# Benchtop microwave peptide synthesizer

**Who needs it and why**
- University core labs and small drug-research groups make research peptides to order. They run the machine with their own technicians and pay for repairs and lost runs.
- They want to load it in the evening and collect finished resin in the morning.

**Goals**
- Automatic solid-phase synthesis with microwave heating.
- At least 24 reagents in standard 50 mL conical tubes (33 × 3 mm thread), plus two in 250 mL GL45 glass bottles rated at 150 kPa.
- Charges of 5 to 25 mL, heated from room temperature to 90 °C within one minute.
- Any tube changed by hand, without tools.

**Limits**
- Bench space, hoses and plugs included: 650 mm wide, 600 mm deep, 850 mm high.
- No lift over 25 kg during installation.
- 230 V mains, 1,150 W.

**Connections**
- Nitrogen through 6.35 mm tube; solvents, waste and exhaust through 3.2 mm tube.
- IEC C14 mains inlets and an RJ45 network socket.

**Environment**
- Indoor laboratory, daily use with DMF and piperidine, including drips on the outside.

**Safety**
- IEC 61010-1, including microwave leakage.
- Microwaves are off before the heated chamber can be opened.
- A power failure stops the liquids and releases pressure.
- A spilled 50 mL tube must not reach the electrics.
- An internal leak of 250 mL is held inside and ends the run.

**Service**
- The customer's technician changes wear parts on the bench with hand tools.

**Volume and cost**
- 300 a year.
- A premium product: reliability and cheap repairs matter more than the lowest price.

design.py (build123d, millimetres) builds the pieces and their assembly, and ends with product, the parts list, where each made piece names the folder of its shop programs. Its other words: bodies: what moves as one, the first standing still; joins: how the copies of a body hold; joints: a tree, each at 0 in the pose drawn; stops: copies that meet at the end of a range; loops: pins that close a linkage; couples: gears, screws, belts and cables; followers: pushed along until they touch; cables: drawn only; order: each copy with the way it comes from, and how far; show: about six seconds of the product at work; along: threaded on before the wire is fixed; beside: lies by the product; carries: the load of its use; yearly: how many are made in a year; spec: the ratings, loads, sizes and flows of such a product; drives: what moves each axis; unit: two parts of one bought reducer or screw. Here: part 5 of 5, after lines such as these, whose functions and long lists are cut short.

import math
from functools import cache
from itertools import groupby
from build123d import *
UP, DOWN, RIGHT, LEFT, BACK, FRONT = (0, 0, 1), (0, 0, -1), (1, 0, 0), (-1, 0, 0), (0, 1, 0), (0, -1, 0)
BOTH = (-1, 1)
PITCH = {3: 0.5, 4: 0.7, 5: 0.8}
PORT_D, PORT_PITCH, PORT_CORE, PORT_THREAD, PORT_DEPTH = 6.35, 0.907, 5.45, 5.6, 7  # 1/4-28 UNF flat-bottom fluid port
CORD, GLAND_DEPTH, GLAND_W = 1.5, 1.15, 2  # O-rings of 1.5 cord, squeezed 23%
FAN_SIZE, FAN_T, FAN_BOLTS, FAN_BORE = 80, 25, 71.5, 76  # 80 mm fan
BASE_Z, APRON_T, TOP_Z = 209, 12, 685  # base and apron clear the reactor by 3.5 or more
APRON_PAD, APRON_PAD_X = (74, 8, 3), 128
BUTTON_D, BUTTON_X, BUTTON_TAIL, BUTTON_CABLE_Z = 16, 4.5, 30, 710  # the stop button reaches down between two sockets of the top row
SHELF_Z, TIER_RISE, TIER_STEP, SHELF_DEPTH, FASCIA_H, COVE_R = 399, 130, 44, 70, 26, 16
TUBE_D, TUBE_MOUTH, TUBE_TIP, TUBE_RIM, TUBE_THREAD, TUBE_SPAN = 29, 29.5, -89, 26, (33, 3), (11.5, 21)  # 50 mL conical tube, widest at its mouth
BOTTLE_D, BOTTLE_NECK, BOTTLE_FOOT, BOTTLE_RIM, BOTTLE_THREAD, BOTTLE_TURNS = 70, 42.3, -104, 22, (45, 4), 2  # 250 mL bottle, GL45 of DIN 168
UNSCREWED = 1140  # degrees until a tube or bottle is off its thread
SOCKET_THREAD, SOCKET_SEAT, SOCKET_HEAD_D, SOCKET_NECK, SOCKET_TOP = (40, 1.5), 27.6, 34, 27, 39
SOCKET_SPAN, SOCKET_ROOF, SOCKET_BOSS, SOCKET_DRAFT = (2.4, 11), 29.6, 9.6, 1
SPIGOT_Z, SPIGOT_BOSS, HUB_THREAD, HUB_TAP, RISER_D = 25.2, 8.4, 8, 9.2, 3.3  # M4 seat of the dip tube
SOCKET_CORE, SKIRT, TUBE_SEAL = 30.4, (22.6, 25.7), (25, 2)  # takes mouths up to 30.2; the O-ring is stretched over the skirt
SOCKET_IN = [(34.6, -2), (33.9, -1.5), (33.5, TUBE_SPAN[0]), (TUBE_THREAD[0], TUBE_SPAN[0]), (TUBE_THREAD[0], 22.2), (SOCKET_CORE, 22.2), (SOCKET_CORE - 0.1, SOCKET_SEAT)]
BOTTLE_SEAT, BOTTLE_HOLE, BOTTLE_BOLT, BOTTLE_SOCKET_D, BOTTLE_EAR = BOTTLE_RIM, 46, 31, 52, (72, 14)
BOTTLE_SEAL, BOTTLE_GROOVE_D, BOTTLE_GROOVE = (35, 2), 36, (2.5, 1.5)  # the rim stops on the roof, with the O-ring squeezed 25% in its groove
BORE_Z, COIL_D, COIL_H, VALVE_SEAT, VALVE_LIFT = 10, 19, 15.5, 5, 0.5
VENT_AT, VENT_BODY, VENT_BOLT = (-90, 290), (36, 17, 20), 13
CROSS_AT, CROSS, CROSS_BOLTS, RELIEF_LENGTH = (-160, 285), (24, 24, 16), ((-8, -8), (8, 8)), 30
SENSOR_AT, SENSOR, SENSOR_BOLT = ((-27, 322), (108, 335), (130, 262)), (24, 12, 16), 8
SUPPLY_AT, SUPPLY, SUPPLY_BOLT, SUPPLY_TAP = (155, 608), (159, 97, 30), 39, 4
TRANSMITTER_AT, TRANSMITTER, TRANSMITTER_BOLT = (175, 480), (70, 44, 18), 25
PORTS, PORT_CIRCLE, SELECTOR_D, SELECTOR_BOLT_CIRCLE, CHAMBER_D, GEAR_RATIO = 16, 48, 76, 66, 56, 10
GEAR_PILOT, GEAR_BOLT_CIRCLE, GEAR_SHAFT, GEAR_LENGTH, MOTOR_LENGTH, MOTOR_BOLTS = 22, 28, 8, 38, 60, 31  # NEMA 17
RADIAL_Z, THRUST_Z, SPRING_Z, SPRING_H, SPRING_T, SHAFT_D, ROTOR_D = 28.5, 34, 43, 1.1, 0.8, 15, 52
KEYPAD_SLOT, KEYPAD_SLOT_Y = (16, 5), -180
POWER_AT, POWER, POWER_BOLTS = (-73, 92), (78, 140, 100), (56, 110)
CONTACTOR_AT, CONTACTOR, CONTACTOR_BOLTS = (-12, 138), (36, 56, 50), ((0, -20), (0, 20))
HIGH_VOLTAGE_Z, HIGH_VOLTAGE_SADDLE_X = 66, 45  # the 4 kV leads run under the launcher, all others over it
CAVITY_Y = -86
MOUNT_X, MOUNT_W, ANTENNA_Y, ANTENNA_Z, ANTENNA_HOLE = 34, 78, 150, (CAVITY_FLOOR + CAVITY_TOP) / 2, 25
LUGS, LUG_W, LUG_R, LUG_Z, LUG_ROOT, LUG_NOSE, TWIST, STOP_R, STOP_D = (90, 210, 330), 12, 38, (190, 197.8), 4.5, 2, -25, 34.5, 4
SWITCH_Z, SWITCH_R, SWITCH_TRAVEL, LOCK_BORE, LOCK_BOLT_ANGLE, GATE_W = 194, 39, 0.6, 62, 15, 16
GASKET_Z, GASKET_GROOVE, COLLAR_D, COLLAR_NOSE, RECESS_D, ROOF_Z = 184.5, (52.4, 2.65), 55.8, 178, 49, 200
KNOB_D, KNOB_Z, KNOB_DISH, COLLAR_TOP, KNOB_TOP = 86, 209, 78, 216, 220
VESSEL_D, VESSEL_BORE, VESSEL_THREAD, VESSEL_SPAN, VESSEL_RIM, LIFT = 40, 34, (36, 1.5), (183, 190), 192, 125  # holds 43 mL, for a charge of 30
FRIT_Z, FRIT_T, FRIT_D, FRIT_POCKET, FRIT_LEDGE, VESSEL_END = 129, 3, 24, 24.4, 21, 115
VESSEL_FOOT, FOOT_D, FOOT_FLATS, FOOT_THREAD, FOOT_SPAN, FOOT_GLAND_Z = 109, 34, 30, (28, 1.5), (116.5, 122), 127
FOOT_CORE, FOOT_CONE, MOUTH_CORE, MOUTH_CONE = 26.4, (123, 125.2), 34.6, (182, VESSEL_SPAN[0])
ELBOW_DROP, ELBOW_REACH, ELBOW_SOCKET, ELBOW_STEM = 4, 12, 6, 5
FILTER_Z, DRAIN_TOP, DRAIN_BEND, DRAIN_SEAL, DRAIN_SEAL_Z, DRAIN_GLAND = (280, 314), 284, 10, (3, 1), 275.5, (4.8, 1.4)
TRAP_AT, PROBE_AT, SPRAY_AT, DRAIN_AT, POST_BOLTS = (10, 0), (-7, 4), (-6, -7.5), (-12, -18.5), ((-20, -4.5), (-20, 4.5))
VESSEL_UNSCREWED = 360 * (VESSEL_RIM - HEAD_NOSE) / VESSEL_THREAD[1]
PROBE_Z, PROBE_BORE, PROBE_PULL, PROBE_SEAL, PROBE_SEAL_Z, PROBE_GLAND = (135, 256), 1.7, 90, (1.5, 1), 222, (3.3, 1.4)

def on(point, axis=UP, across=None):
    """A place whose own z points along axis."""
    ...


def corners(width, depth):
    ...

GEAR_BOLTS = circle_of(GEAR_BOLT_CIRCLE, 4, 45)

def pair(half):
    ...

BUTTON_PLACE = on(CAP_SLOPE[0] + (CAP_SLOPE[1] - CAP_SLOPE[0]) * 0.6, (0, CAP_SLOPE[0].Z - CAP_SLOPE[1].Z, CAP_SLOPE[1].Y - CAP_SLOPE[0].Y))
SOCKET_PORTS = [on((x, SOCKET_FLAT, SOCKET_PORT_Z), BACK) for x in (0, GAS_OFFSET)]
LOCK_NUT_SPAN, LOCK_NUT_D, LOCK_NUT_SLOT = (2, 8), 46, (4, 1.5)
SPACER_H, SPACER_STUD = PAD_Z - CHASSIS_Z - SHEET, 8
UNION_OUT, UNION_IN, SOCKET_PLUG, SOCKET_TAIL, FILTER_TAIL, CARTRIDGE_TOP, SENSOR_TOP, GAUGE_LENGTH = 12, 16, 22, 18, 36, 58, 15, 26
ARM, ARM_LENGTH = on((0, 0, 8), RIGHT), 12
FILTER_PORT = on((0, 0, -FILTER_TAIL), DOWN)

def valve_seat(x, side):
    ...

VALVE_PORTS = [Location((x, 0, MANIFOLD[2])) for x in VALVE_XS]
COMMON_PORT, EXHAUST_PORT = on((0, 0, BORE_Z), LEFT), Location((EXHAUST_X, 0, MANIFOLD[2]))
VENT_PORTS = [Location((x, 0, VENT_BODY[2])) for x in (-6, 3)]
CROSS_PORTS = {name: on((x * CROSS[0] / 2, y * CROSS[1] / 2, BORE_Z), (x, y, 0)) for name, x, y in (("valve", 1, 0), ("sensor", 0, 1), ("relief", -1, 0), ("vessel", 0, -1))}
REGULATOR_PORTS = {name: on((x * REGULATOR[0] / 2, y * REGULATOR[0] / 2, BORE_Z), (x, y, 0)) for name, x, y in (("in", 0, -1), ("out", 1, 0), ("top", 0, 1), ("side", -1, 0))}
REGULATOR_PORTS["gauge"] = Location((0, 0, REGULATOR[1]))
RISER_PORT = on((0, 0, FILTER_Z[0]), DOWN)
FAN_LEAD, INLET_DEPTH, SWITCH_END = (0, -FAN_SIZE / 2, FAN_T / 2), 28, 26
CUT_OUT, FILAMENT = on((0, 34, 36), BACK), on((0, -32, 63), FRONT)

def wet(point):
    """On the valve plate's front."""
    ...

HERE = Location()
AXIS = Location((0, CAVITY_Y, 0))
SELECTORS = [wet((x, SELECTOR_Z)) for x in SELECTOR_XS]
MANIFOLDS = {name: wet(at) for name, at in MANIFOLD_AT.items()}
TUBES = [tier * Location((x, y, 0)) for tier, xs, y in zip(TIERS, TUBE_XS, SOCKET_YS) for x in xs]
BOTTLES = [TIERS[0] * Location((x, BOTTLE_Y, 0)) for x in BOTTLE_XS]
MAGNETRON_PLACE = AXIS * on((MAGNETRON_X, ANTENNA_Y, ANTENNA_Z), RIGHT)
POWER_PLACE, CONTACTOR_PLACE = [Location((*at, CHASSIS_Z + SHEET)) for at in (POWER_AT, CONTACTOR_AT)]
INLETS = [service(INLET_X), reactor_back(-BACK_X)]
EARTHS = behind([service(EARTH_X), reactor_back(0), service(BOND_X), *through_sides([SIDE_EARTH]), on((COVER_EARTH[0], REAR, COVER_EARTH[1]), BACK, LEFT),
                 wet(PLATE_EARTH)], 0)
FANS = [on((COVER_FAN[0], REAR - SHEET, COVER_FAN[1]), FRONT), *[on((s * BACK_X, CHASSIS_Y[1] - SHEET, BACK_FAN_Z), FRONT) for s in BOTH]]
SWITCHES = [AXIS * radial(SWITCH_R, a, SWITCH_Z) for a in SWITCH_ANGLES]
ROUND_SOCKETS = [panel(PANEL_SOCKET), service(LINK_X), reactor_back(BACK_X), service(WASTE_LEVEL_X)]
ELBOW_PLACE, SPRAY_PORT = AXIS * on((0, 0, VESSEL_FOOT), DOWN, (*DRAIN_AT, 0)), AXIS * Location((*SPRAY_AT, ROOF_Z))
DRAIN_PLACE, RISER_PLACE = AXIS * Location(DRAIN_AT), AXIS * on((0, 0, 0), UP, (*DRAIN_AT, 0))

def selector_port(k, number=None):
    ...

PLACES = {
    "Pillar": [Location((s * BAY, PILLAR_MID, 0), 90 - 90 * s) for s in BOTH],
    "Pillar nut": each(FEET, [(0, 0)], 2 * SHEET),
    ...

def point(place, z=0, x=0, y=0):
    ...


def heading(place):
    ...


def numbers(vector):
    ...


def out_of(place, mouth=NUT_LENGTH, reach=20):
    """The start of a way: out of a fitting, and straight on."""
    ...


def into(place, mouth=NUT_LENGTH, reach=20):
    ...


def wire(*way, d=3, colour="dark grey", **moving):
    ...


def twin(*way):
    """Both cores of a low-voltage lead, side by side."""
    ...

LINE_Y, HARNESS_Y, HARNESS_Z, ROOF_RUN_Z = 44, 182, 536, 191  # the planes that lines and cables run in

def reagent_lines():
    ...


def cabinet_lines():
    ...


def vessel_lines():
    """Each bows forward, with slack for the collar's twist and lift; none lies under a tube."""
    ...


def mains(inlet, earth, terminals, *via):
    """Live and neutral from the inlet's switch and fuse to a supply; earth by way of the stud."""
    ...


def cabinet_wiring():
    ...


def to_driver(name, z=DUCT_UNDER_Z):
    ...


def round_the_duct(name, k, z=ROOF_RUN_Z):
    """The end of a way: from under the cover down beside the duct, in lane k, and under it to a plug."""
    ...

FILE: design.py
def reactor_wiring():
    terminals = [POWER_PLACE * on((x, POWER[1] / 2, 62), BACK) for x in (-4, -14, 6)]
    switched = [POWER_PLACE * on((x, POWER[1] / 2, 88), BACK) for x in (26, 16)]
    poles = [[CONTACTOR_PLACE * on((x, CONTACTOR[1] / 2, z), BACK) for z in (20, 40)] for x in (-6, 6)]
    side_x, launcher_y = POWER_AT[0] + POWER[0] / 2, CAVITY_Y + ANTENNA_Y
    control, filament = POWER_PLACE * on((POWER[0] / 2, 50, 75), RIGHT), point(MAGNETRON_PLACE * FILAMENT)
    return [
        *mains(INLETS[1], EARTHS[1], terminals),
        *[wire(*out_of(start, 0, reach), *into(end, 0, reach), d=2.2, colour=colour)
          for standby, (line, load), feed, reach, colour in zip(terminals, poles, switched, (10, 16), ("#6b3b1e", "#2455c3")) for start, end in ((standby, line), (load, feed))],
        *[wire((side_x, launcher_y + y, HIGH_VOLTAGE_Z), (filament.X, launcher_y + y, HIGH_VOLTAGE_Z), filament + (0, y, 0), d=4, colour="#b3221c") for y in (-3, 3)],
        wire(*out_of(control, 0, 24), *to_driver("power"), d=4),
        wire(*out_of(CONTACTOR_PLACE * Location((0, -10, 0)), CONTACTOR[2], 14), *to_driver("contactor", 81)),
        wire(*out_of(ROUND_SOCKETS[2], -SOCKET_TAIL, -14), *to_driver("link", 52), d=4),
        *twin(*out_of(FANS[1] * Location((0, 2 - FAN_SIZE / 2, 0)), FAN_T, 12), *to_driver("fan 1", 62)),
        *twin(*out_of(FANS[2] * on((12, *FAN_LEAD[1:]), FRONT), 0, 10), *to_driver("fan 2", 58)),
        *twin(*out_of(MAGNETRON_PLACE * CUT_OUT, 0, 18), *round_the_duct("cut-out", 0, 181)),
        wire((0, KEYPAD_SLOT_Y, 197), (0, KEYPAD_SLOT_Y, 185), (84, -150, 185), (110, -20, 185), *round_the_duct("keypad", 5, 185), d=3.5),
        *twin(*out_of(SWITCHES[0], SWITCH_END), *round_the_duct("lock 1", 3)),
        *[core for k, s in ((1, -1), (2, 1)) for core in twin(*out_of(SWITCHES[k], SWITCH_END, 14), (s * 88, -70, ROOF_RUN_Z), (s * 72, 10, ROOF_RUN_Z), *round_the_duct(f"lock {k + 1}", 3 - k))]]


# ================================================================ the product's lists
def made(folder, material, finish, **more):
    return {"folder": folder, "material": material, "finish": finish, **more}


def bought(name, finish, grams, *threads, **more):
    return {"bought": name, "finish": finish, "grams": grams, **({"threads": list(threads)} if threads else {}), **more}


def thread(male, d, pitch, start, end, place=HERE):
    return {"male": male, "d": d, "pitch": pitch, "from": numbers(point(place, start)), "to": numbers(point(place, end))}


def tapped_at(points, d, start, end):
    return [thread(False, d, PITCH[d], start, end, Location(p)) for p in points]


def ports_at(places):
    return [thread(False, PORT_D, PORT_PITCH, 0, -PORT_THREAD, place) for place in places]


PORT_END = thread(True, PORT_D, PORT_PITCH, 0, -4)
WHITE, NAVY, NATURAL, STEEL, ALLOY, BLACK = "#f4f4f2 paint", "#0a0b33 paint", "#f1f0ea plastic", "stainless steel", "aluminium", "black plastic"
SHEET_ALLOY, BAR_ALLOY, SHEET_STEEL = "aluminium 5052-H32", "aluminium 6061-T6", "galvanised steel DX51D"
GEARBOX, STEPPER = "planetary gearbox 10:1 for NEMA 17, 8 mm keyed shaft, 5 N m", "stepper motor NEMA 17 x 60, 1.8 deg, 0.6 N m, 24 V 1 A"
VALVES, VENT = "five-valve PTFE solenoid manifold, normally closed, 24 V 2.8 W a coil, 207 kPa, liquid to 95 C", "PTFE solenoid valve, normally open, 24 V 2.8 W"
GAS_VALVES = "five-valve 3/2 solenoid manifold with common exhaust, normally closed, 24 V 2.8 W a coil, 207 kPa"
FAN, SWITCH, THRUST = "fan 80 x 25 with brushless motor, 24 V 2 W", "plunger limit switch M5, changeover, 24 V 1 A", "thrust ball bearing 51102"
BLOWER, SWIVEL = "high-pressure fan 80 x 25 with ball bearings, 175 Pa, air to 85 C, 24 V 6 W", "PFA swivel elbow 1/4-28 for 1/8 inch tube"
FINE_NUT = bought("PEEK nut and ETFE ferrule 1/4-28 for 1/16 inch tube", "#cdbb97 plastic", 0.6, PORT_END, material="PEEK")
WIDE_NUT = bought("PEEK nut and ETFE ferrule 1/4-28 for 1/8 inch tube", "#e6dfc0 plastic", 0.6, PORT_END, material="PEEK")
PLUG = bought("ETFE plug 1/4-28", NATURAL, 0.3, PORT_END, material="ETFE")
UNIONS = {name: bought(f"push-in bulkhead {kind} M8x1 for 1/8 inch tube, PP", "#c9ccd6 plastic", 3, thread(True, 8, 1, 0, -12), material="PP")
          for name, kind in (("Panel union", "swivel elbow"), ("Service union", "union"))}
STANDARD = {
    "ISO7380 M4x6": ["Tier screw"], "ISO7380 M4x35": ["Fan screw"], "ISO7380 M4x40": ["Duct screw"], "ISO7380 M4x16": ["Apron screw"], "ISO7380 M4x20": ["Manifold screw"],
    "ISO7380 M4x8": ["Dock screw", "Base screw", "Rear cover screw", "Hatch screw", "Plate screw", "Reactor cover screw", "Supply screw"],
    "ISO7380 M3x5": ["Light board screw", "Short unit screw"], "ISO7380 M3x6": ["Fork screw", "Board screw"], "ISO7380 M3x8": ["Inlet screw", "Unit screw", "Lock plate screw"],
    "ISO7380 M5x10": ["Spacer screw"], "ISO10642 M4x12": ["Seat screw"], "ISO4026 M4x6": ["Set screw"], "ISO4026 M4x10": ["Filter screw"],
    "ISO4762 M3x12": ["Gearbox screw"], "ISO4762 M3x30": ["Valve screw"], "ISO4762 M3x65": ["Motor screw"],
    "ISO4762 M4x12": ["Magnetron screw"], "ISO4762 M4x16": ["Selector screw"], "ISO4762 M4x20": ["Stator screw"], "ISO4762 M5x12": ["Lid screw"],
    "TAPPING 4.2x13": ["Cap screw", "Bottle socket screw", "Guard screw"], "TAPPING 4.2x45": ["Cap front screw"], "TAPPING 2.9x9.5": ["Probe switch screw"],
    "STUD M4x12": ["Earth stud", "Pillar stud"], "ISO4032 M4": ["Earth nut"],
    "CLINCH M4": ["Pillar nut", "Base nut", "Dock nut", "Side nut", "Hatch nut", "Tier nut", "Plate nut", "Chassis nut"], "CLINCH M3": ["Inlet nut", "Valve nut"],
    "STANDOFF M3x4": ["Light standoff"], "STANDOFF M3x8": ["Board standoff"], "STANDOFF M4x6": ["Manifold standoff"], "STANDOFF M4x18": ["Dock standoff"],
    "ISO4035 M8x1": ["Panel union nut", "Service union nut"], "ISO4035 M12x1": ["Round socket nut"], "ISO4035 M5": ["Interlock nut"], "ISO10511 M4": ["Fan nut", "Pillar stud nut"],
    "ISO2338 4x6": ["Drive pin"], "ISO2338 4x12": ["Stop pin"], "BEARING 6802": ["Bearing inner ring", "Bearing outer ring"]}

PIECES = {
    "Base": made("base", SHEET_STEEL, WHITE),
    "Left side": made("left_side", SHEET_ALLOY, WHITE),
    "Right side": made("right_side", SHEET_ALLOY, WHITE),
    "Pillar": made("pillar", SHEET_STEEL, "#dcdcda paint"),
    "Dock": made("dock", SHEET_STEEL, "zinc steel"),
    "Lower tier": made("lower_tier", SHEET_ALLOY, WHITE),
    "Upper tier": made("upper_tier", SHEET_ALLOY, WHITE),
    "Valve plate": made("valve_plate", SHEET_ALLOY, ALLOY),
    "Rear cover": made("rear_cover", SHEET_ALLOY, WHITE),
    "Hatch": made("hatch", SHEET_ALLOY, WHITE),
    "Connection panel": made("connection_panel", SHEET_ALLOY, NAVY),
    "Lower strip": made("lower_strip", "PET", "#0a0f3c plastic"),
    "Upper strip": made("upper_strip", "PET", "#0a0f3c plastic"),
    "Apron": made("apron", "HDPE", "white plastic"),
    "Drip tray": made("drip_tray", "PP", NATURAL),
    "Cap": made("cap", "PP V0", "#0a0b33 plastic"),
    "Tube socket": made("tube_socket", "PP", "#1e6fe6 plastic",
                        threads=[thread(False, *TUBE_THREAD, TUBE_SPAN[0], SOCKET_IN[-2][1]), thread(True, *SOCKET_THREAD, *SOCKET_SPAN), *ports_at(SOCKET_PORTS),
                                 thread(False, 4, PITCH[4], SPIGOT_Z, SPIGOT_Z + HUB_TAP)]),
    "Bottle socket": made("bottle_socket", "PTFE", NATURAL,
                          threads=[*ports_at(SOCKET_PORTS), thread(False, 4, PITCH[4], BOTTLE_SEAT, BOTTLE_SEAT + HUB_TAP)]),
    "Gas manifold": made("gas_manifold", "PP", NATURAL),
    "Selector housing": made("selector_housing", BAR_ALLOY, ALLOY),
    "Motor flange": made("motor_flange", BAR_ALLOY, ALLOY),
    "Selector shaft": made("selector_shaft", "stainless steel 303", STEEL),
    "Encoder wheel": made("encoder_wheel", BAR_ALLOY, "black aluminium"),
    "Rotor seal": made("rotor_seal", "PTFE", "dark grey plastic"),
    "Selector stator": made("selector_stator", "stainless steel 316", STEEL),
    "Reactor shell": made("reactor_shell", "PP V0", "#d2d2cf plastic"),
    "Reactor cover": made("reactor_cover", "PP V0", "#f4f4f2 plastic"),
    "Reactor chassis": made("reactor_chassis", SHEET_STEEL, "zinc steel"),
    "Duct": made("duct", "ABS V0", BLACK),
    "Cavity": made("cavity", "aluminium A356", ALLOY),
    "Magnetron clamp": made("magnetron_clamp", BAR_ALLOY, ALLOY),
    "Cavity lid": made("cavity_lid", SHEET_ALLOY, ALLOY),
    "Collar seat": made("collar_seat", BAR_ALLOY, ALLOY),
    "Lock plate": made("lock_plate", "stainless steel 304", STEEL),
    "Collar": made("collar", BAR_ALLOY, "black aluminium"),
    "Spill cup": made("spill_cup", "PTFE", NATURAL),
    "Vessel": made("vessel", "PTFE", NATURAL, threads=[thread(False, *VESSEL_THREAD, VESSEL_SPAN[0], VESSEL_RIM), thread(False, *FOOT_THREAD, VESSEL_END, FOOT_CONE[0])]),
    "Vessel foot": made("vessel_foot", "PTFE", NATURAL, threads=[thread(True, *FOOT_THREAD, *FOOT_SPAN)]),
    "Vessel head": made("vessel_head", "PTFE", NATURAL, threads=[thread(True, *VESSEL_THREAD, VESSEL_SPAN[0] + 1, VESSEL_SPAN[1])]),
    "Overflow trap": made("overflow_trap", "PP", "#b4b4bc plastic"),
    "Holder": made("holder", "PP", "white plastic"),
    "Stand block": made("stand_block", "PP", "white plastic"),
    "Splash guard": made("splash_guard", "PP", "clear"),  # clarified polypropylene is slightly milky
    "Controller board": made("controller_board", "FR4", "green plastic"),
    "Reactor board": made("reactor_board", "FR4", "green plastic"),

    "Lower light board": made("lower_light_board", "FR4", "white plastic"),
    "Upper light board": made("upper_light_board", "FR4", "white plastic"),
    **{name: {"bought": part} for part, names in STANDARD.items() for name in names},
    **{name: FINE_NUT for name in ("Socket fitting", "Selector fitting", "Gas fitting")},
    **{name: WIDE_NUT for name in ("Manifold fitting", "Line fitting", "Inlet fitting", "Vessel fitting", "Stand fitting")},
    **{name: PLUG for name in ("Manifold plug", "Port plug", "Stand plug")},
    **UNIONS,
    **{name: {"bought": f"ORING {bore}x{cord}", "material": "rubber FFKM"}
       for name, (bore, cord) in (("Tube seal", TUBE_SEAL), ("Bottle seal", BOTTLE_SEAL), ("Probe seal", PROBE_SEAL), ("Riser seal", DRAIN_SEAL))},
    **{name: {"bought": f"ORING {bore}x{CORD}", "material": "rubber FFKM"} for name, bore in (("Head seal", 31), ("Foot seal", 22), ("Stem seal", 6.5), ("Trap seal", 19.5))},
    "Lid gasket": bought("conductive silicone cord 1.5, spliced to a ring", "grey rubber", 3, material="conductive silicone"),
    "Wall gasket": bought("conductive silicone ring 96.5 x 1.5", "grey rubber", 1, material="conductive silicone"),
    "Grip band": bought("white rubber sleeve 25.4 x 31 x 15", "white rubber", 5, material="rubber EPDM"),
    # No metal may pass through the collar's roof
    "Holder screw": bought("PEEK socket cap screw M4x25", "#cdbb97 plastic", 0.6, thread(True, 4, PITCH[4], 0, -25), material="PEEK"),
    "Head screw": bought("PEEK socket cap screw M4x20", "#cdbb97 plastic", 0.5, thread(True, 4, PITCH[4], 0, -20), material="PEEK"),
    "Probe fitting": bought("long PEEK gland nut 1/4-28 for a 1/16 inch probe", "#cdbb97 plastic", 1.6, PORT_END, material="PEEK"),
    "Spray fitting": bought("long PEEK nut and ETFE ferrule 1/4-28 for 1/8 inch tube", "#e6dfc0 plastic", 1.5, PORT_END, material="PEEK"),
    "Drain elbow": bought(SWIVEL, NATURAL, 0.8, PORT_END, material="PFA"),
    "Drain swivel": bought(SWIVEL, NATURAL, 0.8, material="PFA"),
    "Drain riser": bought("PFA tube 1/8 x 1/16 inch x 190", "#e9edf2 plastic", 2.4, material="PFA"),
    "Riser fitting": bought("PEEK gland nut 1/4-28 for 1/8 inch tube", "#e6dfc0 plastic", 0.6, PORT_END, material="PEEK"),
    "Duct seal": bought("self-adhesive silicone foam strip 4 x 3 x 180", "grey rubber", 1, material="foam"),
    "Shelf sealant": bought("bead of solvent-proof sealant", "white rubber", 0.1, material="silicone"),
    "Cap spacer": bought("nylon spacer 4.5 x 7 x 32", NATURAL, 0.6, material="PA6"),
    "Wire saddle": bought("self-adhesive wire saddle 50 x 60", NATURAL, 4, material="PA6"),
    "Collar gasket": bought("hollow conductive silicone ring 52.4 x 2, bore 1", "grey rubber", 1, material="conductive silicone"),
    "Foot": bought("rubber foot 20 x 5 with M4 stud", "black rubber", 4, thread(True, 4, PITCH[4], 0, 8)),
    "Reactor foot": bought("rubber foot 20 x 8 with M4 stud", "black rubber", 6, thread(True, 4, PITCH[4], 0, 13)),
    "Stand foot": bought("rubber foot 10 x 6 with M4 stud", "black rubber", 1, thread(True, 4, PITCH[4], 0, 8)),
    "Grommet": bought("rubber grommet 10 x 14", "black rubber", 1, material="rubber EPDM"),
    "Socket lock nut": bought("slotted round plastic lock nut M40x1.5", NATURAL, 3, thread(False, *SOCKET_THREAD, *LOCK_NUT_SPAN), material="PP"),
    "Panel nut": bought("panel nut M20x1", BLACK, 2, thread(False, 20, 1, 0, 5), material="PA6"),
    "Cavity spacer": bought("hexagon spacer M5 x 60, male and female", STEEL, 38, *tapped_at([(0, 0)], 5, 0, 12), thread(True, 5, PITCH[5], SPACER_H, SPACER_H + SPACER_STUD)),
    "Earth washer": bought("toothed lock washer DIN 6797 A 4.3", "zinc steel", 0.1, material="spring steel"),
    "Earth tag": bought("ring terminal M4 for two wires", "brass", 0.6, material="brass"),
    "Reagent tube": bought("conical tube 50 mL, 29 x 115", "#2fa2f7 plastic", 12, thread(True, *TUBE_THREAD, *TUBE_SPAN), material="PP"),
    "Clear bottle": bought("clear pressure bottle 250 mL GL45, 150 kPa, with collar", "clear", 180, material="glass"),
    "Clear bottle collar": bought("clear pressure bottle 250 mL GL45, 150 kPa, with collar", "#1a2a8f plastic", 2, material="PP"),
    "Red bottle": bought("amber pressure bottle 250 mL GL45, 150 kPa, with collar", "#7a1020 plastic", 180, material="glass"),
    "Red bottle collar": bought("amber pressure bottle 250 mL GL45, 150 kPa, with collar", "#1a2a8f plastic", 2, material="PP"),
    "Dip tube": bought("FEP dip tube 1/8 inch x 115 with M4 PEEK hub and porous PE filter", NATURAL, 1.7, thread(True, 4, PITCH[4], SPIGOT_Z + 1, SPIGOT_Z + HUB_THREAD), material="FEP"),
    "Bottle dip tube": bought("FEP dip tube 1/8 inch x 130 with M4 PEEK hub and porous PE filter", NATURAL, 1.9,
                              thread(True, 4, PITCH[4], BOTTLE_SEAT + 1, BOTTLE_SEAT + HUB_THREAD), material="FEP"),
    "Line check valve": bought("check valve 1/4-28 with push-in end for 1/8 inch tube, 7 kPa", "#e8e2cf plastic", 2, PORT_END, material="PEEK"),
    "Restrictor": bought("orifice restrictor 0.15 mm, 1/4-28 with push-in end for 1/8 inch tube", "#2f5fb0 plastic", 2, PORT_END, material="PEEK"),
    "Gas filter": bought("bulkhead gas filter 5 um, M20x1, push-in inlet for 6.35 mm tube, outlet 1/4-28", STEEL, 90, thread(True, 20, 1, 0, -12), *ports_at([FILTER_PORT])),
    "Regulator": bought("miniature gas regulator 0 to 200 kPa, panel mount M20x1", ALLOY, 150, thread(True, 20, 1, 0, -12), *ports_at(REGULATOR_PORTS.values())),
    "Relief valve": bought("relief valve 125 kPa, 1/4-28", STEEL, 18, PORT_END),
    "Vessel relief valve": bought("PEEK relief valve 150 kPa, 1/4-28, with outlet for 1/8 inch tube", "#cdbb97 plastic", 5, PORT_END, material="PEEK"),
    "Vent cross": bought("PEEK cross 1/4-28", "#cdbb97 plastic", 11, *ports_at(CROSS_PORTS.values()), *tapped_at(CROSS_BOLTS, 3, 0, 8), material="PEEK"),
    "Leak sensor": bought("self-adhesive capacitive leak sensor film 6 x 504 in FEP, 5 V, low when dry", NATURAL, 5, material="FEP"),
    "Pressure sensor": bought("pressure sensor 0 to 250 kPa with stainless diaphragm, 5 V, output 10 to 90%, 1/4-28", STEEL, 22, PORT_END),
    "Liquid sensor": bought("optical liquid sensor for 1/8 inch tube, 5 V", BLACK, 8, *tapped_at(pair(SENSOR_BOLT), 3, 0, 8)),
    "Overflow sensor": bought("optical level sensor 1/4-28 with a stem 3 x 33, 5 V", "#b59a62 plastic", 4, PORT_END, material="PEEK"),
    "Valve manifold": bought(VALVES, "#d9d9d4 plastic", 260, *ports_at([COMMON_PORT, *VALVE_PORTS]), material="PTFE"),
    "Valve armature": bought(VALVES, STEEL, 3),
    "Gas valve manifold": bought(GAS_VALVES, "#d9d9d4 plastic", 270, *ports_at([COMMON_PORT, EXHAUST_PORT, *VALVE_PORTS]), material="PTFE"),
    "Gas valve armature": bought(GAS_VALVES, STEEL, 3),
    "Vent valve": bought(VENT, "#d9d9d4 plastic", 60, *ports_at(VENT_PORTS), *tapped_at(pair(VENT_BOLT), 3, 0, 8), material="PTFE"),
    "Vent armature": bought(VENT, STEEL, 3),
    "Gearbox": bought(GEARBOX, STEEL, 170, *tapped_at(GEAR_BOLTS, 3, 0, -8), *tapped_at(corners(MOTOR_BOLTS, MOTOR_BOLTS), 3, -GEAR_LENGTH, 7 - GEAR_LENGTH)),
    "Gearbox output": bought(GEARBOX, STEEL, 60),
    "Gearbox sun": bought(GEARBOX, STEEL, 5),
    "Stepper": bought(STEPPER, "blackened steel", 340),
    "Stepper rotor": bought(STEPPER, STEEL, 140),
    "Thrust washer": bought(THRUST, STEEL, 8),
    "Thrust race": bought(THRUST, STEEL, 14),
    "Disc spring": bought("disc spring DIN 2093 C 31.5 x 16.3 x 0.8, 1.85 free", "blackened steel", 3.5, material="spring steel"),
    "Fork sensor": bought("slotted optical switch, 3 mm gap, 5 V", BLACK, 3),
    "Power supply": bought("enclosed power supply 230 V to 24 V 150 W", ALLOY, 500, *tapped_at(pair(SUPPLY_BOLT), 3, 0, SUPPLY_TAP)),
    "Probe transmitter": bought("fibre-optic temperature transmitter 24 V 1 W, 4 to 20 mA, with a relay that drops at its limit or on a fault", ALLOY, 90, *tapped_at(pair(TRANSMITTER_BOLT), 3, 0, 8)),
    "Magnetron supply": bought("magnetron power supply 230 V 1000 W, 4 kV, with enable input and a separately fed 24 V output", "zinc steel", 4800,
                               *tapped_at(corners(*POWER_BOLTS), 4, 0, 8)),
    "Contactor": bought("two-pole contactor 230 V 9 A with mirror contact, coil 24 V 1.5 W", BLACK, 150, *tapped_at(CONTACTOR_BOLTS, 4, 0, 8)),
    "Magnetron": bought("magnetron 2.45 GHz 300 W with mesh gasket and thermal cut-out", "zinc steel", 850),
    "Fan": bought(FAN, BLACK, 55),
    "Impeller": bought(FAN, BLACK, 30),
    "Magnetron fan": bought(BLOWER, BLACK, 70),
    "Magnetron impeller": bought(BLOWER, BLACK, 40),
    "Mains inlet": bought("IEC C14 inlet with two-pole switch and 6.3 A slow fuse, 250 V", BLACK, 40),
    "Round socket": bought("round connector M12, panel socket with plug", "#2a2d44 plastic", 18, thread(True, 12, 1, 0, -12)),
    "Probe socket": bought("right-angle fibre-optic bulkhead coupler M8x1", "white plastic", 6, thread(True, 8, 1, 0, -12)),
    "Network socket": bought("Ethernet serial server with RJ45, panel mount M20x1, 5 V", BLACK, 25, thread(True, 20, 1, 0, -12)),
    "Keypad": bought("self-adhesive polyester membrane keypad with display and six ribbed 3 mm pins, 5 V", "#070b2e plastic", 30),
    "Stop button": bought("latching stop button M16x1 with two break contacts, 24 V 1 A", "#b3221c plastic", 15, thread(True, BUTTON_D, 1, 0, -12)),
    "Stop nut": bought("panel nut M16x1", BLACK, 1, thread(False, BUTTON_D, 1, 0, 4), material="PA6"),
    "Interlock switch": bought(SWITCH, STEEL, 6, thread(True, 5, PITCH[5], 0, 12)),
    "Interlock plunger": bought(SWITCH, STEEL, 0.3),
    "Frit": bought("glass frit 24 x 3", "white plastic", 2, material="glass"),
    "Spray head": bought("flanged PTFE spray nozzle 1/8 inch", NATURAL, 0.2, material="PTFE"),
    "Probe well": bought("flanged FEP thermowell 1/8 inch x 60", NATURAL, 1, material="FEP"),
    "Probe": bought("fibre-optic temperature probe 1/16 inch", "#1c2a8c plastic", 1, material="PTFE"),
    "Probe magnet": bought("tube magnet 1/8 x 1/16 x 1/4 inch, NdFeB, bore 1.55 over its epoxy coat", "black plastic", 0.3, material="NdFeB"),
    "Probe switch": bought("flange-mount reed switch 23 x 14 x 6, normally open, 24 V 0.5 A", "white plastic", 3),
    "Drain filter": bought("in-line filter 10 um, inlet 1/4-28, outlet for 1/8 inch tube", "white plastic", 4, *ports_at([RISER_PORT]), material="PP"),
    "Waste filter": bought("filter cartridge 14 x 58, 1/4-28", "#1d1f6b plastic", 8, PORT_END, material="PP"),
}


def copies(name, which=None):
    """Names of a piece's copies; which picks them by their place."""
    return [f"{name}-{k}" for k, place in enumerate(PLACES[name], 1) if which is None or which(place.position)]


def nth(k, *names):
    return [f"{name}-{k}" for name in names]


def left(p):
    return p.X < 0


def right(p):
    return p.X > 0


def in_reactor(p):
    return p.Z < BASE_Z


def in_cabinet(p):
    return p.Z > BASE_Z


def on_tier(k):
    return lambda p: max(round((p.Z - SHELF_Z) / TIER_RISE), 0) == k


TIER_NAMES, STRIP_NAMES = ["Lower tier-1", "Upper tier-1", "Upper tier-2"], ["Lower strip-1", "Upper strip-1", "Upper strip-2"]
LIGHT_NAMES = ["Lower light board-1", "Upper light board-1", "Upper light board-2"]
SIDES = ((1, left, "Left side-1"), (2, right, "Right side-1"))


def pressed(into_copy, *lists):
    return [[name, into_copy, "press"] for names in lists for name in names]


def joins():
    found = [
        *pressed("Base-1", copies("Base nut"), copies("Pillar stud"), copies("Inlet nut", in_cabinet), ["Earth stud-1", "Earth stud-3"]), *pressed("Dock-1", copies("Dock nut")),
        *pressed("Rear cover-1", ["Earth stud-6"]),
        *pressed("Valve plate-1", copies("Plate nut"), copies("Valve nut"), copies("Board standoff", in_cabinet), ["Earth stud-7"]),
        *pressed("Reactor chassis-1", copies("Chassis nut"), copies("Inlet nut", in_reactor), copies("Board standoff", in_reactor), copies("Dock standoff"), ["Earth stud-2"]),
        *pressed("Collar seat-1", copies("Stop pin")), *pressed("Overflow trap-1", ["Grip band-1"]),
        *pressed("Drain swivel-1", ["Drain riser-1"]), *pressed("Probe-1", ["Probe magnet-1"]),
        *[[name, "Valve plate-1", "glue"] for name in copies("Wire saddle", in_cabinet)], ["Wire saddle-3", "Reactor chassis-1", "glue"],
        *[[name, under, "glue"] for name, under in zip(copies("Leak sensor"), ["Base-1", "Base-1", *TIER_NAMES])], *[["Drip tray-1", name, "rests"] for name in copies("Leak sensor")[:2]],
        ["Keypad-1", "Reactor cover-1", "press"], ["Duct seal-1", "Duct-1", "glue"], ["Spill cup-1", "Cavity-1", "rests"]]
    for k, side, name in SIDES:
        found += pressed(name, copies("Side nut", side), copies("Hatch nut", side), [f"Earth stud-{k + 3}"])
        found += pressed(f"Pillar-{k}", copies("Pillar nut", side)) + pressed(f"Selector shaft-{k}", copies("Drive pin", side))
        found += [[*nth(k, a, b), "press"] for a, b in (("Bearing outer ring", "Selector housing"), ("Gearbox sun", "Stepper rotor"))]
    for k, name in enumerate(TIER_NAMES):
        found += pressed(name, *[copies(piece, on_tier(k)) for piece in ("Tier nut", "Light standoff", "Manifold standoff")])
        found += [[piece, name, "glue"] for piece in (STRIP_NAMES[k], *copies("Shelf sealant", on_tier(k)))]
    return found


def joint(name, kind, place, parent="frame", **more):
    return {"name": name, "type": kind, "on": parent, "moves": name, "at": numbers(point(place)), "axis": numbers(heading(place)), **more}


SELECTOR_NAMES = ((1, left, "selector A"), (2, right, "selector B"))
ARMATURES = {name: copies("Valve armature")[5 * m:5 * m + 5] or copies("Gas valve armature") for m, name in enumerate(MANIFOLDS)}
MANIFOLD_NAMES = dict(zip(MANIFOLDS, [*copies("Valve manifold"), "Gas valve manifold-1"]))
VALVE_NAMES = [(f"{name} valve {k}", MANIFOLD_NAMES[name], armature) for name in MANIFOLDS for k, armature in enumerate(ARMATURES[name], 1)]
VENT_SEAT = wet(VENT_AT) * valve_seat(0, 1)
FAN_NAMES = [nth(1, "Fan", "Impeller"), nth(2, "Fan", "Impeller"), nth(1, "Magnetron fan", "Magnetron impeller")]

BODIES = {
    "frame": ["Base-1"],
    **{name: nth(k, "Selector shaft", "Encoder wheel", "Rotor seal", "Gearbox output", "Bearing inner ring", "Thrust race", "Set screw")
       + copies("Disc spring", side) + copies("Drive pin", side) for k, side, name in SELECTOR_NAMES},
    **{f"{name} motor": nth(k, "Stepper rotor", "Gearbox sun") for k, _, name in SELECTOR_NAMES},
    **{name: [armature] for name, _, armature in VALVE_NAMES},
    "vent valve": ["Vent armature-1"],
    **{f"fan {k}": [impeller] for k, (_, impeller) in enumerate(FAN_NAMES, 1)},
    "collar": nth(1, "Collar", "Collar gasket", "Vessel head", "Head seal", "Spray head", "Spray fitting", "Probe well", "Probe fitting", "Probe seal", "Overflow trap", "Stem seal",
                  "Trap seal", "Grip band", "Holder", "Drain filter", "Riser fitting", "Riser seal", "Filter screw", "Overflow sensor", "Vessel fitting", "Probe switch")
    + copies("Holder screw") + copies("Head screw") + copies("Probe switch screw"),
    **{f"interlock {k}": [f"Interlock plunger-{k}"] for k in (1, 2, 3)},
    "vessel body": nth(1, "Vessel", "Vessel foot", "Foot seal", "Frit", "Drain elbow"),
    "drain riser": nth(1, "Drain riser", "Drain swivel"),
    "probe": nth(1, "Probe", "Probe magnet"),
    **{f"tube {k}": [name] for k, name in enumerate(copies("Reagent tube"), 1)},
    "bottle 1": nth(1, "Clear bottle", "Clear bottle collar"),
    "bottle 2": nth(1, "Red bottle", "Red bottle collar")}

JOINTS = [
    *[joint(name + part, "hinge", SELECTORS[k - 1] * Location((0, 0, z))) for k, _, name in SELECTOR_NAMES for part, z in (("", RADIAL_Z), (" motor", -GEAR_LENGTH))],
    *[joint(name, "slide", place, range=[0, VALVE_LIFT]) for (name, _, _), place in zip(VALVE_NAMES, PLACES["Valve armature"] + PLACES["Gas valve armature"])],
    joint("vent valve", "slide", VENT_SEAT, range=[-VALVE_LIFT, 0]),
    *[joint(f"fan {k}", "hinge", fan * Location((0, 0, 10))) for k, fan in enumerate(FANS, 1)],
    # A bayonet: the vessel leaves the cavity only with the collar, and the collar only once it is turned off the interlocks.
    # Its gasket's friction keeps it locked; unlocked, it is lifted out by its holder.
    joint("collar", "turn-slide", AXIS * Location((0, 0, GASKET_Z)), range={"turn": [TWIST, 0], "slide": [0, LIFT]}, after={"collar.turn": TWIST}, comes_out=True, holds_by="hand"),
    *[joint(f"interlock {k}", "slide", place, range=[-SWITCH_TRAVEL, 0]) for k, place in enumerate(SWITCHES, 1)],
    # The probe is also free to turn in its O-ring
    joint("probe", "slide", AXIS * Location((*PROBE_AT, PROBE_SEAL_Z)), "collar", range=[0, PROBE_PULL], comes_out=True, holds_by=["Probe seal-1", "Probe-1"]),
    # The body is unscrewed to load the resin. The drain riser goes down with it on the swivel, out of its O-ring after 9 mm, and then out of the roof.
    joint("vessel body", "screw", AXIS * Location((0, 0, VESSEL_SPAN[0])), "collar", range=[-VESSEL_UNSCREWED, 0], pitch=VESSEL_THREAD[1], comes_out=True,
          after={"collar.turn": TWIST, "collar.slide": LIFT}),
    joint("drain riser", "hinge", AXIS * Location((0, 0, VESSEL_FOOT - ELBOW_DROP)), "vessel body", range=[0, VESSEL_UNSCREWED], after={"collar.turn": TWIST, "collar.slide": LIFT}),
    # A tube or bottle is changed with its tier's gas valve off, and so without pressure.
    *[joint(f"tube {k}", "screw", place, range=[-UNSCREWED, 0], pitch=TUBE_THREAD[1], comes_out=True) for k, place in enumerate(TUBES, 1)],
    *[joint(f"bottle {k}", "screw", place, range=[-UNSCREWED, 0], pitch=BOTTLE_THREAD[1], comes_out=True, holds_by=[f"Bottle seal-{k}", BODIES[f"bottle {k}"][0]])
      for k, place in enumerate(BOTTLES, 1)]]

STOPS = [
    *[{"joint": name, "at": at, "between": [armature, manifold]} for name, manifold, armature in VALVE_NAMES for at in (0, VALVE_LIFT)],
    *[{"joint": "vent valve", "at": at, "between": ["Vent armature-1", "Vent valve-1"]} for at in (-VALVE_LIFT, 0)],
    {"joint": "collar.turn", "at": 0, "between": ["Collar-1", "Stop pin-1"]},
    {"joint": "collar.turn", "at": TWIST, "between": ["Collar-1", "Stop pin-2"]},
    {"joint": "collar.slide", "at": 0, "between": ["Collar-1", "Collar seat-1"]},
    {"joint": "probe", "at": 0, "between": ["Probe-1", "Probe well-1"]}]

# A selector's seal takes 1.5 to 2.3 N m to turn (friction 0.10 to 0.15), and holds it without a brake; valves and interlocks return by their own springs.
# At 1.4 A peak a stepper gives its 0.6 N m at rest and 0.48 at 200 rpm; the gearbox passes 90%, and bears 5 N m.
DRIVES = [
    *[{"joint": name, "by": nth(k, "Stepper", "Stepper rotor"), "rated": 4.3, "peak": 5, "speed": 120, "brake": False} for k, _, name in SELECTOR_NAMES],
    *[{"joint": name, "by": [fixed, moving], "rated": 3, "peak": 5, "speed": 20} for name, fixed, moving in [*VALVE_NAMES, ("vent valve", "Vent valve-1", "Vent armature-1")]],
    *[{"joint": f"fan {k}", "by": names, "rated": 0.004, "peak": 0.006, "speed": 6 * rpm} for k, (names, rpm) in enumerate(zip(FAN_NAMES, (3000, 3000, 7400)), 1)]]


def put(names, way=UP, travel=40, **more):
    return [{"put": [names] if isinstance(names, str) else names, "from": numbers(way), "travel": travel, **more}]


def fit(name, which=None, travel=30, sense=1):
    """Steps that bring in each copy along its own axis."""
    picked = sorted((numbers(heading(place) * sense), f"{name}-{k}") for k, place in enumerate(PLACES[name], 1) if which is None or which(place.position))
    return [step for way, group in groupby(picked, key=lambda p: p[0]) for step in put([copy for _, copy in group], way, travel)]


def group(name, first, *steps):
    return [{"group": name, "steps": [{"put": [first] if isinstance(first, str) else first}, *[step for more in steps for step in more]]}]


def selector_steps(k, side, name):
    return [
        *group(f"{name} shaft", f"Selector shaft-{k}", fit("Drive pin", side), *[put(spring, BACK, 50) for spring in copies("Disc spring", side)[::-1]],
               put(nth(k, "Thrust race", "Thrust washer"), BACK, 50)),
        *group(f"{name} motor", nth(k, "Stepper", "Stepper rotor"), put(f"Gearbox sun-{k}", FRONT)),
        *group(f"{name} drive", nth(k, "Gearbox", "Gearbox output"), put(f"@{name} motor", BACK), fit("Motor screw", side, 70), put(f"Motor flange-{k}", FRONT), fit("Gearbox screw", side)),
        *group(name, f"Selector housing-{k}", put(nth(k, "Bearing outer ring", "Bearing inner ring"), FRONT), put(f"@{name} shaft", FRONT, 60), put(f"Rotor seal-{k}", FRONT),
               put(f"Selector stator-{k}", FRONT), fit("Stator screw", side), put(f"Encoder wheel-{k}", BACK), put(f"@{name} drive", BACK), fit("Set screw", side),
               put(f"Fork sensor-{k}"), fit("Fork screw", side))]


def tier_steps(k):
    here = on_tier(k)
    steps = [fit("Tier nut", here, 10), fit("Light standoff", here, sense=-1), fit("Manifold standoff", here, sense=-1), put(STRIP_NAMES[k], FRONT), put(f"Leak sensor-{k + 3}"),
             fit("Tube socket", here, 50, -1), fit("Socket lock nut", here, 50), put(LIGHT_NAMES[k], UP, 50), fit("Light board screw", here)]
    if k == 0:
        steps += [fit("Bottle socket", travel=50), fit("Bottle socket screw"), fit("Bottle seal", sense=-1), fit("Bottle dip tube", sense=-1),
                  put("Connection panel-1", FRONT), fit("Panel union"), put(["Probe socket-1", "Round socket-1"], FRONT), fit("Panel union nut"), put("Round socket nut-1", BACK),
                  [{"put": BODIES[f"bottle {n}"], "path": [[0, 0, -BOTTLE_RIM], [0, 0, -110]], "lead": BOTTLE_THREAD[1], "at": numbers(point(place))} for n, place in enumerate(BOTTLES, 1)]]
    steps += [fit("Tube seal", here, 40, -1), fit("Dip tube", here, 40, -1), fit("Socket fitting", here), put(f"@gas manifold {k + 1}", BACK), fit("Manifold screw", here),
              [{"put": copies("Reagent tube", here), "path": [[0, 0, -29], [0, -3, 0], [0, 0, -100]]}]]
    return [*group(f"gas manifold {k + 1}", f"Gas manifold-{k + 1}", fit("Manifold plug", here), fit("Manifold fitting", here), fit("Gas fitting", here)),
            *group(f"tier {k + 1}", TIER_NAMES[k], *steps)]


def earth_steps(k):
    inward = heading(EARTHS[k - 1])
    return [*put(f"Earth stud-{k}", -inward, 16), *[step for name in nth(k, "Earth washer", "Earth tag", "Earth nut") for step in put(name, inward, 16)]]


def service_steps(k, where):
    """Mains inlet and earth, of the cabinet or the reactor."""
    return [*fit("Inlet nut", where), *earth_steps(k), *put(f"Mains inlet-{k}", BACK), *fit("Inlet screw", where),
            *put(f"Round socket-{k + 1}", BACK), *put(f"Round socket nut-{k + 1}", FRONT)]


def fan_steps(k):
    """The last is the magnetron's, with the duct on its screws."""
    screws, duct = copies("Fan screw") + copies("Duct screw"), put("@duct", FRONT) if k == len(FANS) else []
    return [*put(FAN_NAMES[k - 1], FRONT), *duct, *put(screws[4 * k - 4:4 * k], BACK, 50), *put(copies("Fan nut")[4 * k - 4:4 * k], FRONT, 12)]


ORDER = [
    {"put": ["Base-1"]}, *fit("Base nut", travel=10), *fit("Pillar stud", sense=-1), *put(copies("Leak sensor")[:2]),
    *group("dock", "Dock-1", fit("Dock nut", travel=10)), *put("@dock", DOWN), *fit("Dock screw", in_cabinet), *service_steps(1, in_cabinet), *earth_steps(3),
    *put(["Round socket-4", "Network socket-1"], BACK, 50), *put(["Round socket nut-4", "Panel nut-2"], FRONT, 50),
    *[step for k, side, name in SIDES for step in (
        *group(f"pillar {k}", f"Pillar-{k}", fit("Pillar nut", side, 10)), *put(f"@pillar {k}", DOWN), *fit("Pillar stud nut", side, 12),
        *group(f"side {k}", name, fit("Side nut", side, 10), fit("Hatch nut", side, 10), earth_steps(k + 3), fit("Service union", side), fit("Service union nut", side)),
        *put(f"@side {k}", (2 * k - 3, 0, 0), 60), *fit("Base screw", side), *fit("Foot", side, sense=-1))],
    *put("Gas filter-1", LEFT, 50), *put("Panel nut-1", RIGHT, 50), *fit("Inlet fitting"),
    *[step for selector in SELECTOR_NAMES for step in selector_steps(*selector)],
    *group("valve plate", "Valve plate-1", fit("Plate nut", travel=10), fit("Valve nut"), fit("Board standoff", in_cabinet, sense=-1), fit("Grommet"), earth_steps(7),
           put("@selector A", FRONT, 120), put("@selector B", FRONT, 120), fit("Selector screw"),
           *[put([MANIFOLD_NAMES[name], *ARMATURES[name]], FRONT) for name in MANIFOLDS], fit("Valve screw", travel=40),
           put(["Vent valve-1", "Vent armature-1"], FRONT), put("Vent cross-1", FRONT), fit("Liquid sensor"), put(["Power supply-1", "Probe transmitter-1"], BACK), fit("Unit screw"), fit("Short unit screw"),
           fit("Regulator"), put(copies("Panel nut")[2:], BACK), fit("Relief valve", travel=10), fit("Vessel relief valve", travel=10), fit("Pressure sensor", travel=10),
           fit("Port plug", travel=10), fit("Line fitting", travel=10), fit("Line check valve", travel=10), fit("Restrictor", travel=10), fit("Selector fitting"),
           put("Controller board-1", BACK), fit("Board screw", in_cabinet)),
    *put("@valve plate", UP, 500), *fit("Plate screw"), *fit("Wire saddle", in_cabinet, 120),
    *put("Apron-1", FRONT, 60), *fit("Apron screw"),
    *[step for k in range(3) for step in (*tier_steps(k), {"put": [f"@tier {k + 1}"], "path": [[0, 0, APRON_PAD[2]], [0, -200, 0]]}, *fit("Tier screw", on_tier(k)),
                                          {"put": copies("Shelf sealant", on_tier(k)), "in_place": "poured"})],
    *put("Drip tray-1", RIGHT, 520),
    *group("cap", "Cap-1", put("Stop button-1", heading(BUTTON_PLACE)), put("Stop nut-1", -heading(BUTTON_PLACE))),
    *fit("Cap spacer", travel=60), *put("@cap"), *fit("Cap front screw", travel=50), *[{"put": copies("Cap screw", side), "path": [[0, 0, -30], [60 - 40 * k, 0, 0], [0, 100, 0]]} for k, side, _ in SIDES],
    *group("rear cover", "Rear cover-1", earth_steps(6), fan_steps(1)), *put("@rear cover", BACK), *fit("Rear cover screw"), *fit("Hatch"), *fit("Hatch screw"),
    *[step for k, place in enumerate(SWITCHES, 1) for step in group(f"interlock {k}", nth(k, "Interlock switch", "Interlock plunger"), put(f"Interlock nut-{k}", -heading(place), 16))],
    *group("lid", "Collar seat-1", fit("Stop pin"), put("Lock plate-1"), fit("Lock plate screw"),
           *[put(f"@interlock {k}", heading(place)) for k, place in enumerate(SWITCHES, 1)], put("Cavity lid-1", DOWN), fit("Seat screw"), put(["Lid gasket-1", "Wall gasket-1"], DOWN)),
    *group("cavity", "Cavity-1", fit("Cavity spacer", sense=-1), put("Magnetron-1", RIGHT),
           [{"put": [name], "path": [[10, 0, 0], [0, 0, 30 * s]]} for s, name in zip(BOTH, copies("Magnetron clamp"))], fit("Magnetron screw"), put("@lid"), fit("Lid screw")),
    *group("duct", "Duct-1", put("Duct seal-1", FRONT)),
    *group("chassis", "Reactor chassis-1", fit("Chassis nut", travel=10), fit("Board standoff", in_reactor, sense=-1), fit("Dock standoff", sense=-1), service_steps(2, in_reactor),
           put("Reactor board-1", UP, 200), fit("Board screw", in_reactor), fan_steps(2), fan_steps(3), put(["Magnetron supply-1", "Contactor-1"], UP, 200), fit("Supply screw"),
           fit("Wire saddle", in_reactor, 200), [{"put": ["@cavity"], "path": [[0, -3, 0], [0, 0, 200]]}], fit("Spacer screw")),
    *group("reactor", "Reactor shell-1", put("@chassis", UP, 200), fit("Reactor foot", sense=-1), put("Reactor cover-1", UP, 60), fit("Reactor cover screw", travel=60), put("Keypad-1")),
    *put("@reactor", FRONT, 450), *fit("Dock screw", in_reactor), *put("Spill cup-1", UP, 160),
    *group("vessel foot", "Vessel foot-1", put("Foot seal-1"), put(nth(1, "Drain elbow", "Drain swivel"), DOWN)),
    *group("vessel body", "Vessel-1", put("Frit-1", DOWN), put("@vessel foot", DOWN), put("Drain riser-1", heading(ELBOW_PLACE * ARM), 20)),
    *group("holder", "Holder-1", put("Probe switch-1", RIGHT, 50), fit("Probe switch screw"), put("Drain filter-1", UP, 50), fit("Filter screw"), put("Riser fitting-1", DOWN, 20), put("Riser seal-1", DOWN, 10)),
    *group("probe", "Probe-1", put("Probe magnet-1", UP, 10)),
    *group("head", "Vessel head-1", put("Head seal-1", DOWN), put(["Spray head-1", "Probe well-1"], UP, 100)),
    *group("trap", "Overflow trap-1", put("Grip band-1", UP, 60), put("Stem seal-1", DOWN), put("Trap seal-1")),
    *group("collar", "Collar-1", put("Collar gasket-1", DOWN), fit("Holder screw", travel=60), put("@head", DOWN), fit("Head screw"), put(["Spray fitting-1", "Probe fitting-1"]), put("Probe seal-1"),
           put("@trap"), put("@holder"), fit("Overflow sensor", travel=50), fit("Vessel fitting"), put("@vessel body", DOWN, 160), put("@probe", UP, 200)),
    {"put": ["@collar"], "turn": {"at": [0, CAVITY_Y, 0], "axis": UP, "angle": TWIST}, "path": [[0, 0, LIFT], [0, -150, 0]]},
    *group("stand", "Stand block-1", fit("Stand foot", sense=-1), fit("Stand plug"), fit("Stand fitting"), fit("Waste filter"), put("Splash guard-1", RIGHT, 90), fit("Guard screw")),
    *put("@stand", FRONT, 150)]

FLOWS = [{"of": "DMF", "bar": 1, "in": numbers(point(selector_port(k - 1, 0), -PORT_DEPTH - 1)), "out": numbers(point(selector_port(k - 1), -PORT_DEPTH - 1)),
          "open": {name: 0}, "shut": {name: 180 / PORTS}, "bore": 0.8} for k, _, name in SELECTOR_NAMES]

FANS_RUN = {f"fan {k}": 1440 for k in (1, 2, 3)}
SHOW = [
    {"move": {"collar.turn": TWIST, "tube 21": -UNSCREWED}, "seconds": 0.5}, {"move": {"collar.slide": LIFT}, "seconds": 0.8},
    {"move": {"collar.slide": 0}, "seconds": 0.8}, {"move": {"collar.turn": 0, "tube 21": 0}, "seconds": 0.5}, {"light": True, "seconds": 0.2},
    {"move": {"selector A": 9 * 360 / PORTS, "selector B": 12 * 360 / PORTS, "gas valve 1": VALVE_LIFT, "gas valve 2": VALVE_LIFT}, "seconds": 2.3},
    {"move": {"feed valve 1": VALVE_LIFT, "delivery valve 3": VALVE_LIFT}, "seconds": 0.3},
    {"move": {"feed valve 1": 0, "feed valve 2": VALVE_LIFT}, "seconds": 0.3},
    {"move": {**FANS_RUN, "feed valve 2": 0, "delivery valve 3": 0, "drain valve 2": VALVE_LIFT}, "seconds": 0.8, "steady": True},
    {"move": {"drain valve 2": 0, "vent valve": -VALVE_LIFT, **dict.fromkeys(("gas valve 5", "feed valve 5", "delivery valve 3", "drain valve 1"), VALVE_LIFT)}, "seconds": 0.4}]

product = {
    "name": "Microwave peptide synthesizer",
    "yearly": 300,
    "pieces": PIECES,
    "bodies": BODIES,
    "joins": joins(),
    "joints": JOINTS,
    "stops": STOPS,
    "drives": DRIVES,
    "couples": [{"follows": f"{name} motor", "drive": name, "ratio": GEAR_RATIO, "between": nth(k, "Gearbox sun", "Gearbox output"), "unit": True} for k, _, name in SELECTOR_NAMES],
    "loops": [{"between": ["collar", "drain riser"], "type": "slot", "at": numbers(point(DRAIN_PLACE, COLLAR_TOP)), "axis": numbers(heading(RISER_PLACE * ARM)), "along": UP}],
    "followers": [{"joint": f"interlock {k}", "between": [f"Interlock plunger-{k}", "Collar-1"], "toward": -1} for k in (1, 2, 3)],
    # Gas and liquid
    #   Nitrogen at 100 kPa: gas valves 1 to 3 to the tiers, 4 to the solvent and base bottles outside, 5 to feed valve 5; at 45 kPa through drain valve 2 it stirs the vessel,
    #     held to 0.2 L/min by the restrictor: 4 mm/s over the bore, which swells the charge by 2%.
    #     A gas valve that is off lets its tubes and bottles down through the exhaust. The supply's relief opens at 125 kPa, under the bottles' 150.
    #   Dose: dip tube, selector, feed valve 1 or 2 (3 solvent, 4 base), loop between two liquid sensors, then delivery valve 3 (spray head) or 5 (from below, by drain valve 5).
    #   Prime: delivery valve 4, the panel's sample loop, waste. Wash: solvent runs back through a selector's lowest port and a line of its own to waste.
    #   Drain: with the vent shut, gas through the spray head drives the liquid through frit, riser, drain filter, drain valve 1 and waste filter to the container outside.
    #   Vent: trap, cross, vent valve. No valve parts the vessel from the cross, with its pressure sensor and its 150 kPa relief, which is piped out.
    #   Delivery valves 1 and 2 and drain valves 3 and 4 are spare. Wash, prime, vent and relief unions lead to the waste container, the exhaust to the fume hood.
    # Rails
    #   230 V, cabinet inlet (switch, 6.3 A fuse): the power supply, by live, neutral and earth; base, sides, valve plate and rear cover have earth studs.
    #   24 V 6.5 A, power supply: the controller, and through its 5 A fuse both steppers (1 A a phase, a DRV8825 module each, motor cables),
    #     21 valve coils (0.12 A each, a transistor and a diode each, one cable a manifold), three light boards (0.07 A each), fan and probe transmitter.
    #   5 V 1 A, converter on the controller: logic, two fork sensors, three liquid sensors, two pressure sensors, the overflow sensor, five leak sensors (two under the tray, one on each shelf),
    #     the socket for the waste container's level sensor and the network socket, each by its own cable. The link to the reactor is RS-422.
    #     The probe's 4 to 20 mA give 0.8 to 4 V on a 200 ohm burden; an open loop reads 0 V, and any other sensor that is unplugged reads high. Each is a fault.
    #   230 V, reactor inlet (switch, 6.3 A fuse): the magnetron supply's 24 V part, and through the contactor its 4 kV part; 4 kV 0.12 A to the magnetron by the two red leads.
    #   24 V 1 A, magnetron supply: the reactor board, its fan (0.08 A), the magnetron's fan (0.25 A), the contactor (0.06 A) and the enable relay; 5 V from the board's converter for logic and keypad.
    #   The plugs of probe transmitter, network socket and keypad are JST PH, the other signal plugs JST XH: no 5 V lead fits a socket that carries 24 V.
    # Stop circuit, in two channels behind one 0.25 A fuse: interlock 1 and the thermal cut-out feed the contactor's coil, interlock 2 the enable relay's, and both are read back.
    #   The enable relay's current also goes by the link cable through the probe switch and the transmitter's relay, which drops at 110 C, on a broken fibre and without power.
    #   Interlock 3, the monitor, closes as the collar is unlocked, and blows that fuse if interlock 1 has stuck. Overpressure, overflow, a leak or a full waste container end the run.
    #   The stop button's two contacts each hold a relay on the controller; the relays lie in series behind the supply plug and feed all else in the cabinet.
    #     Pressed, it latches, and the transmitter's relay drops too; released, it starts nothing until a key is pressed.
    #   There is no brake: without power the liquid valves shut, the vent opens and all tubes and bottles are let down.
    "cables": reagent_lines() + cabinet_lines() + vessel_lines() + cabinet_wiring() + reactor_wiring(),
    "order": ORDER,
    "show": SHOW,
    "carries": [{"on": TIER_NAMES, "newtons": 18}],
    "beside": ["Stand block-1"],
    "spec": {"size": [510, 460, 760], "grams": 36000, "volts": 230, "watts": 1150, "flows": FLOWS},
}
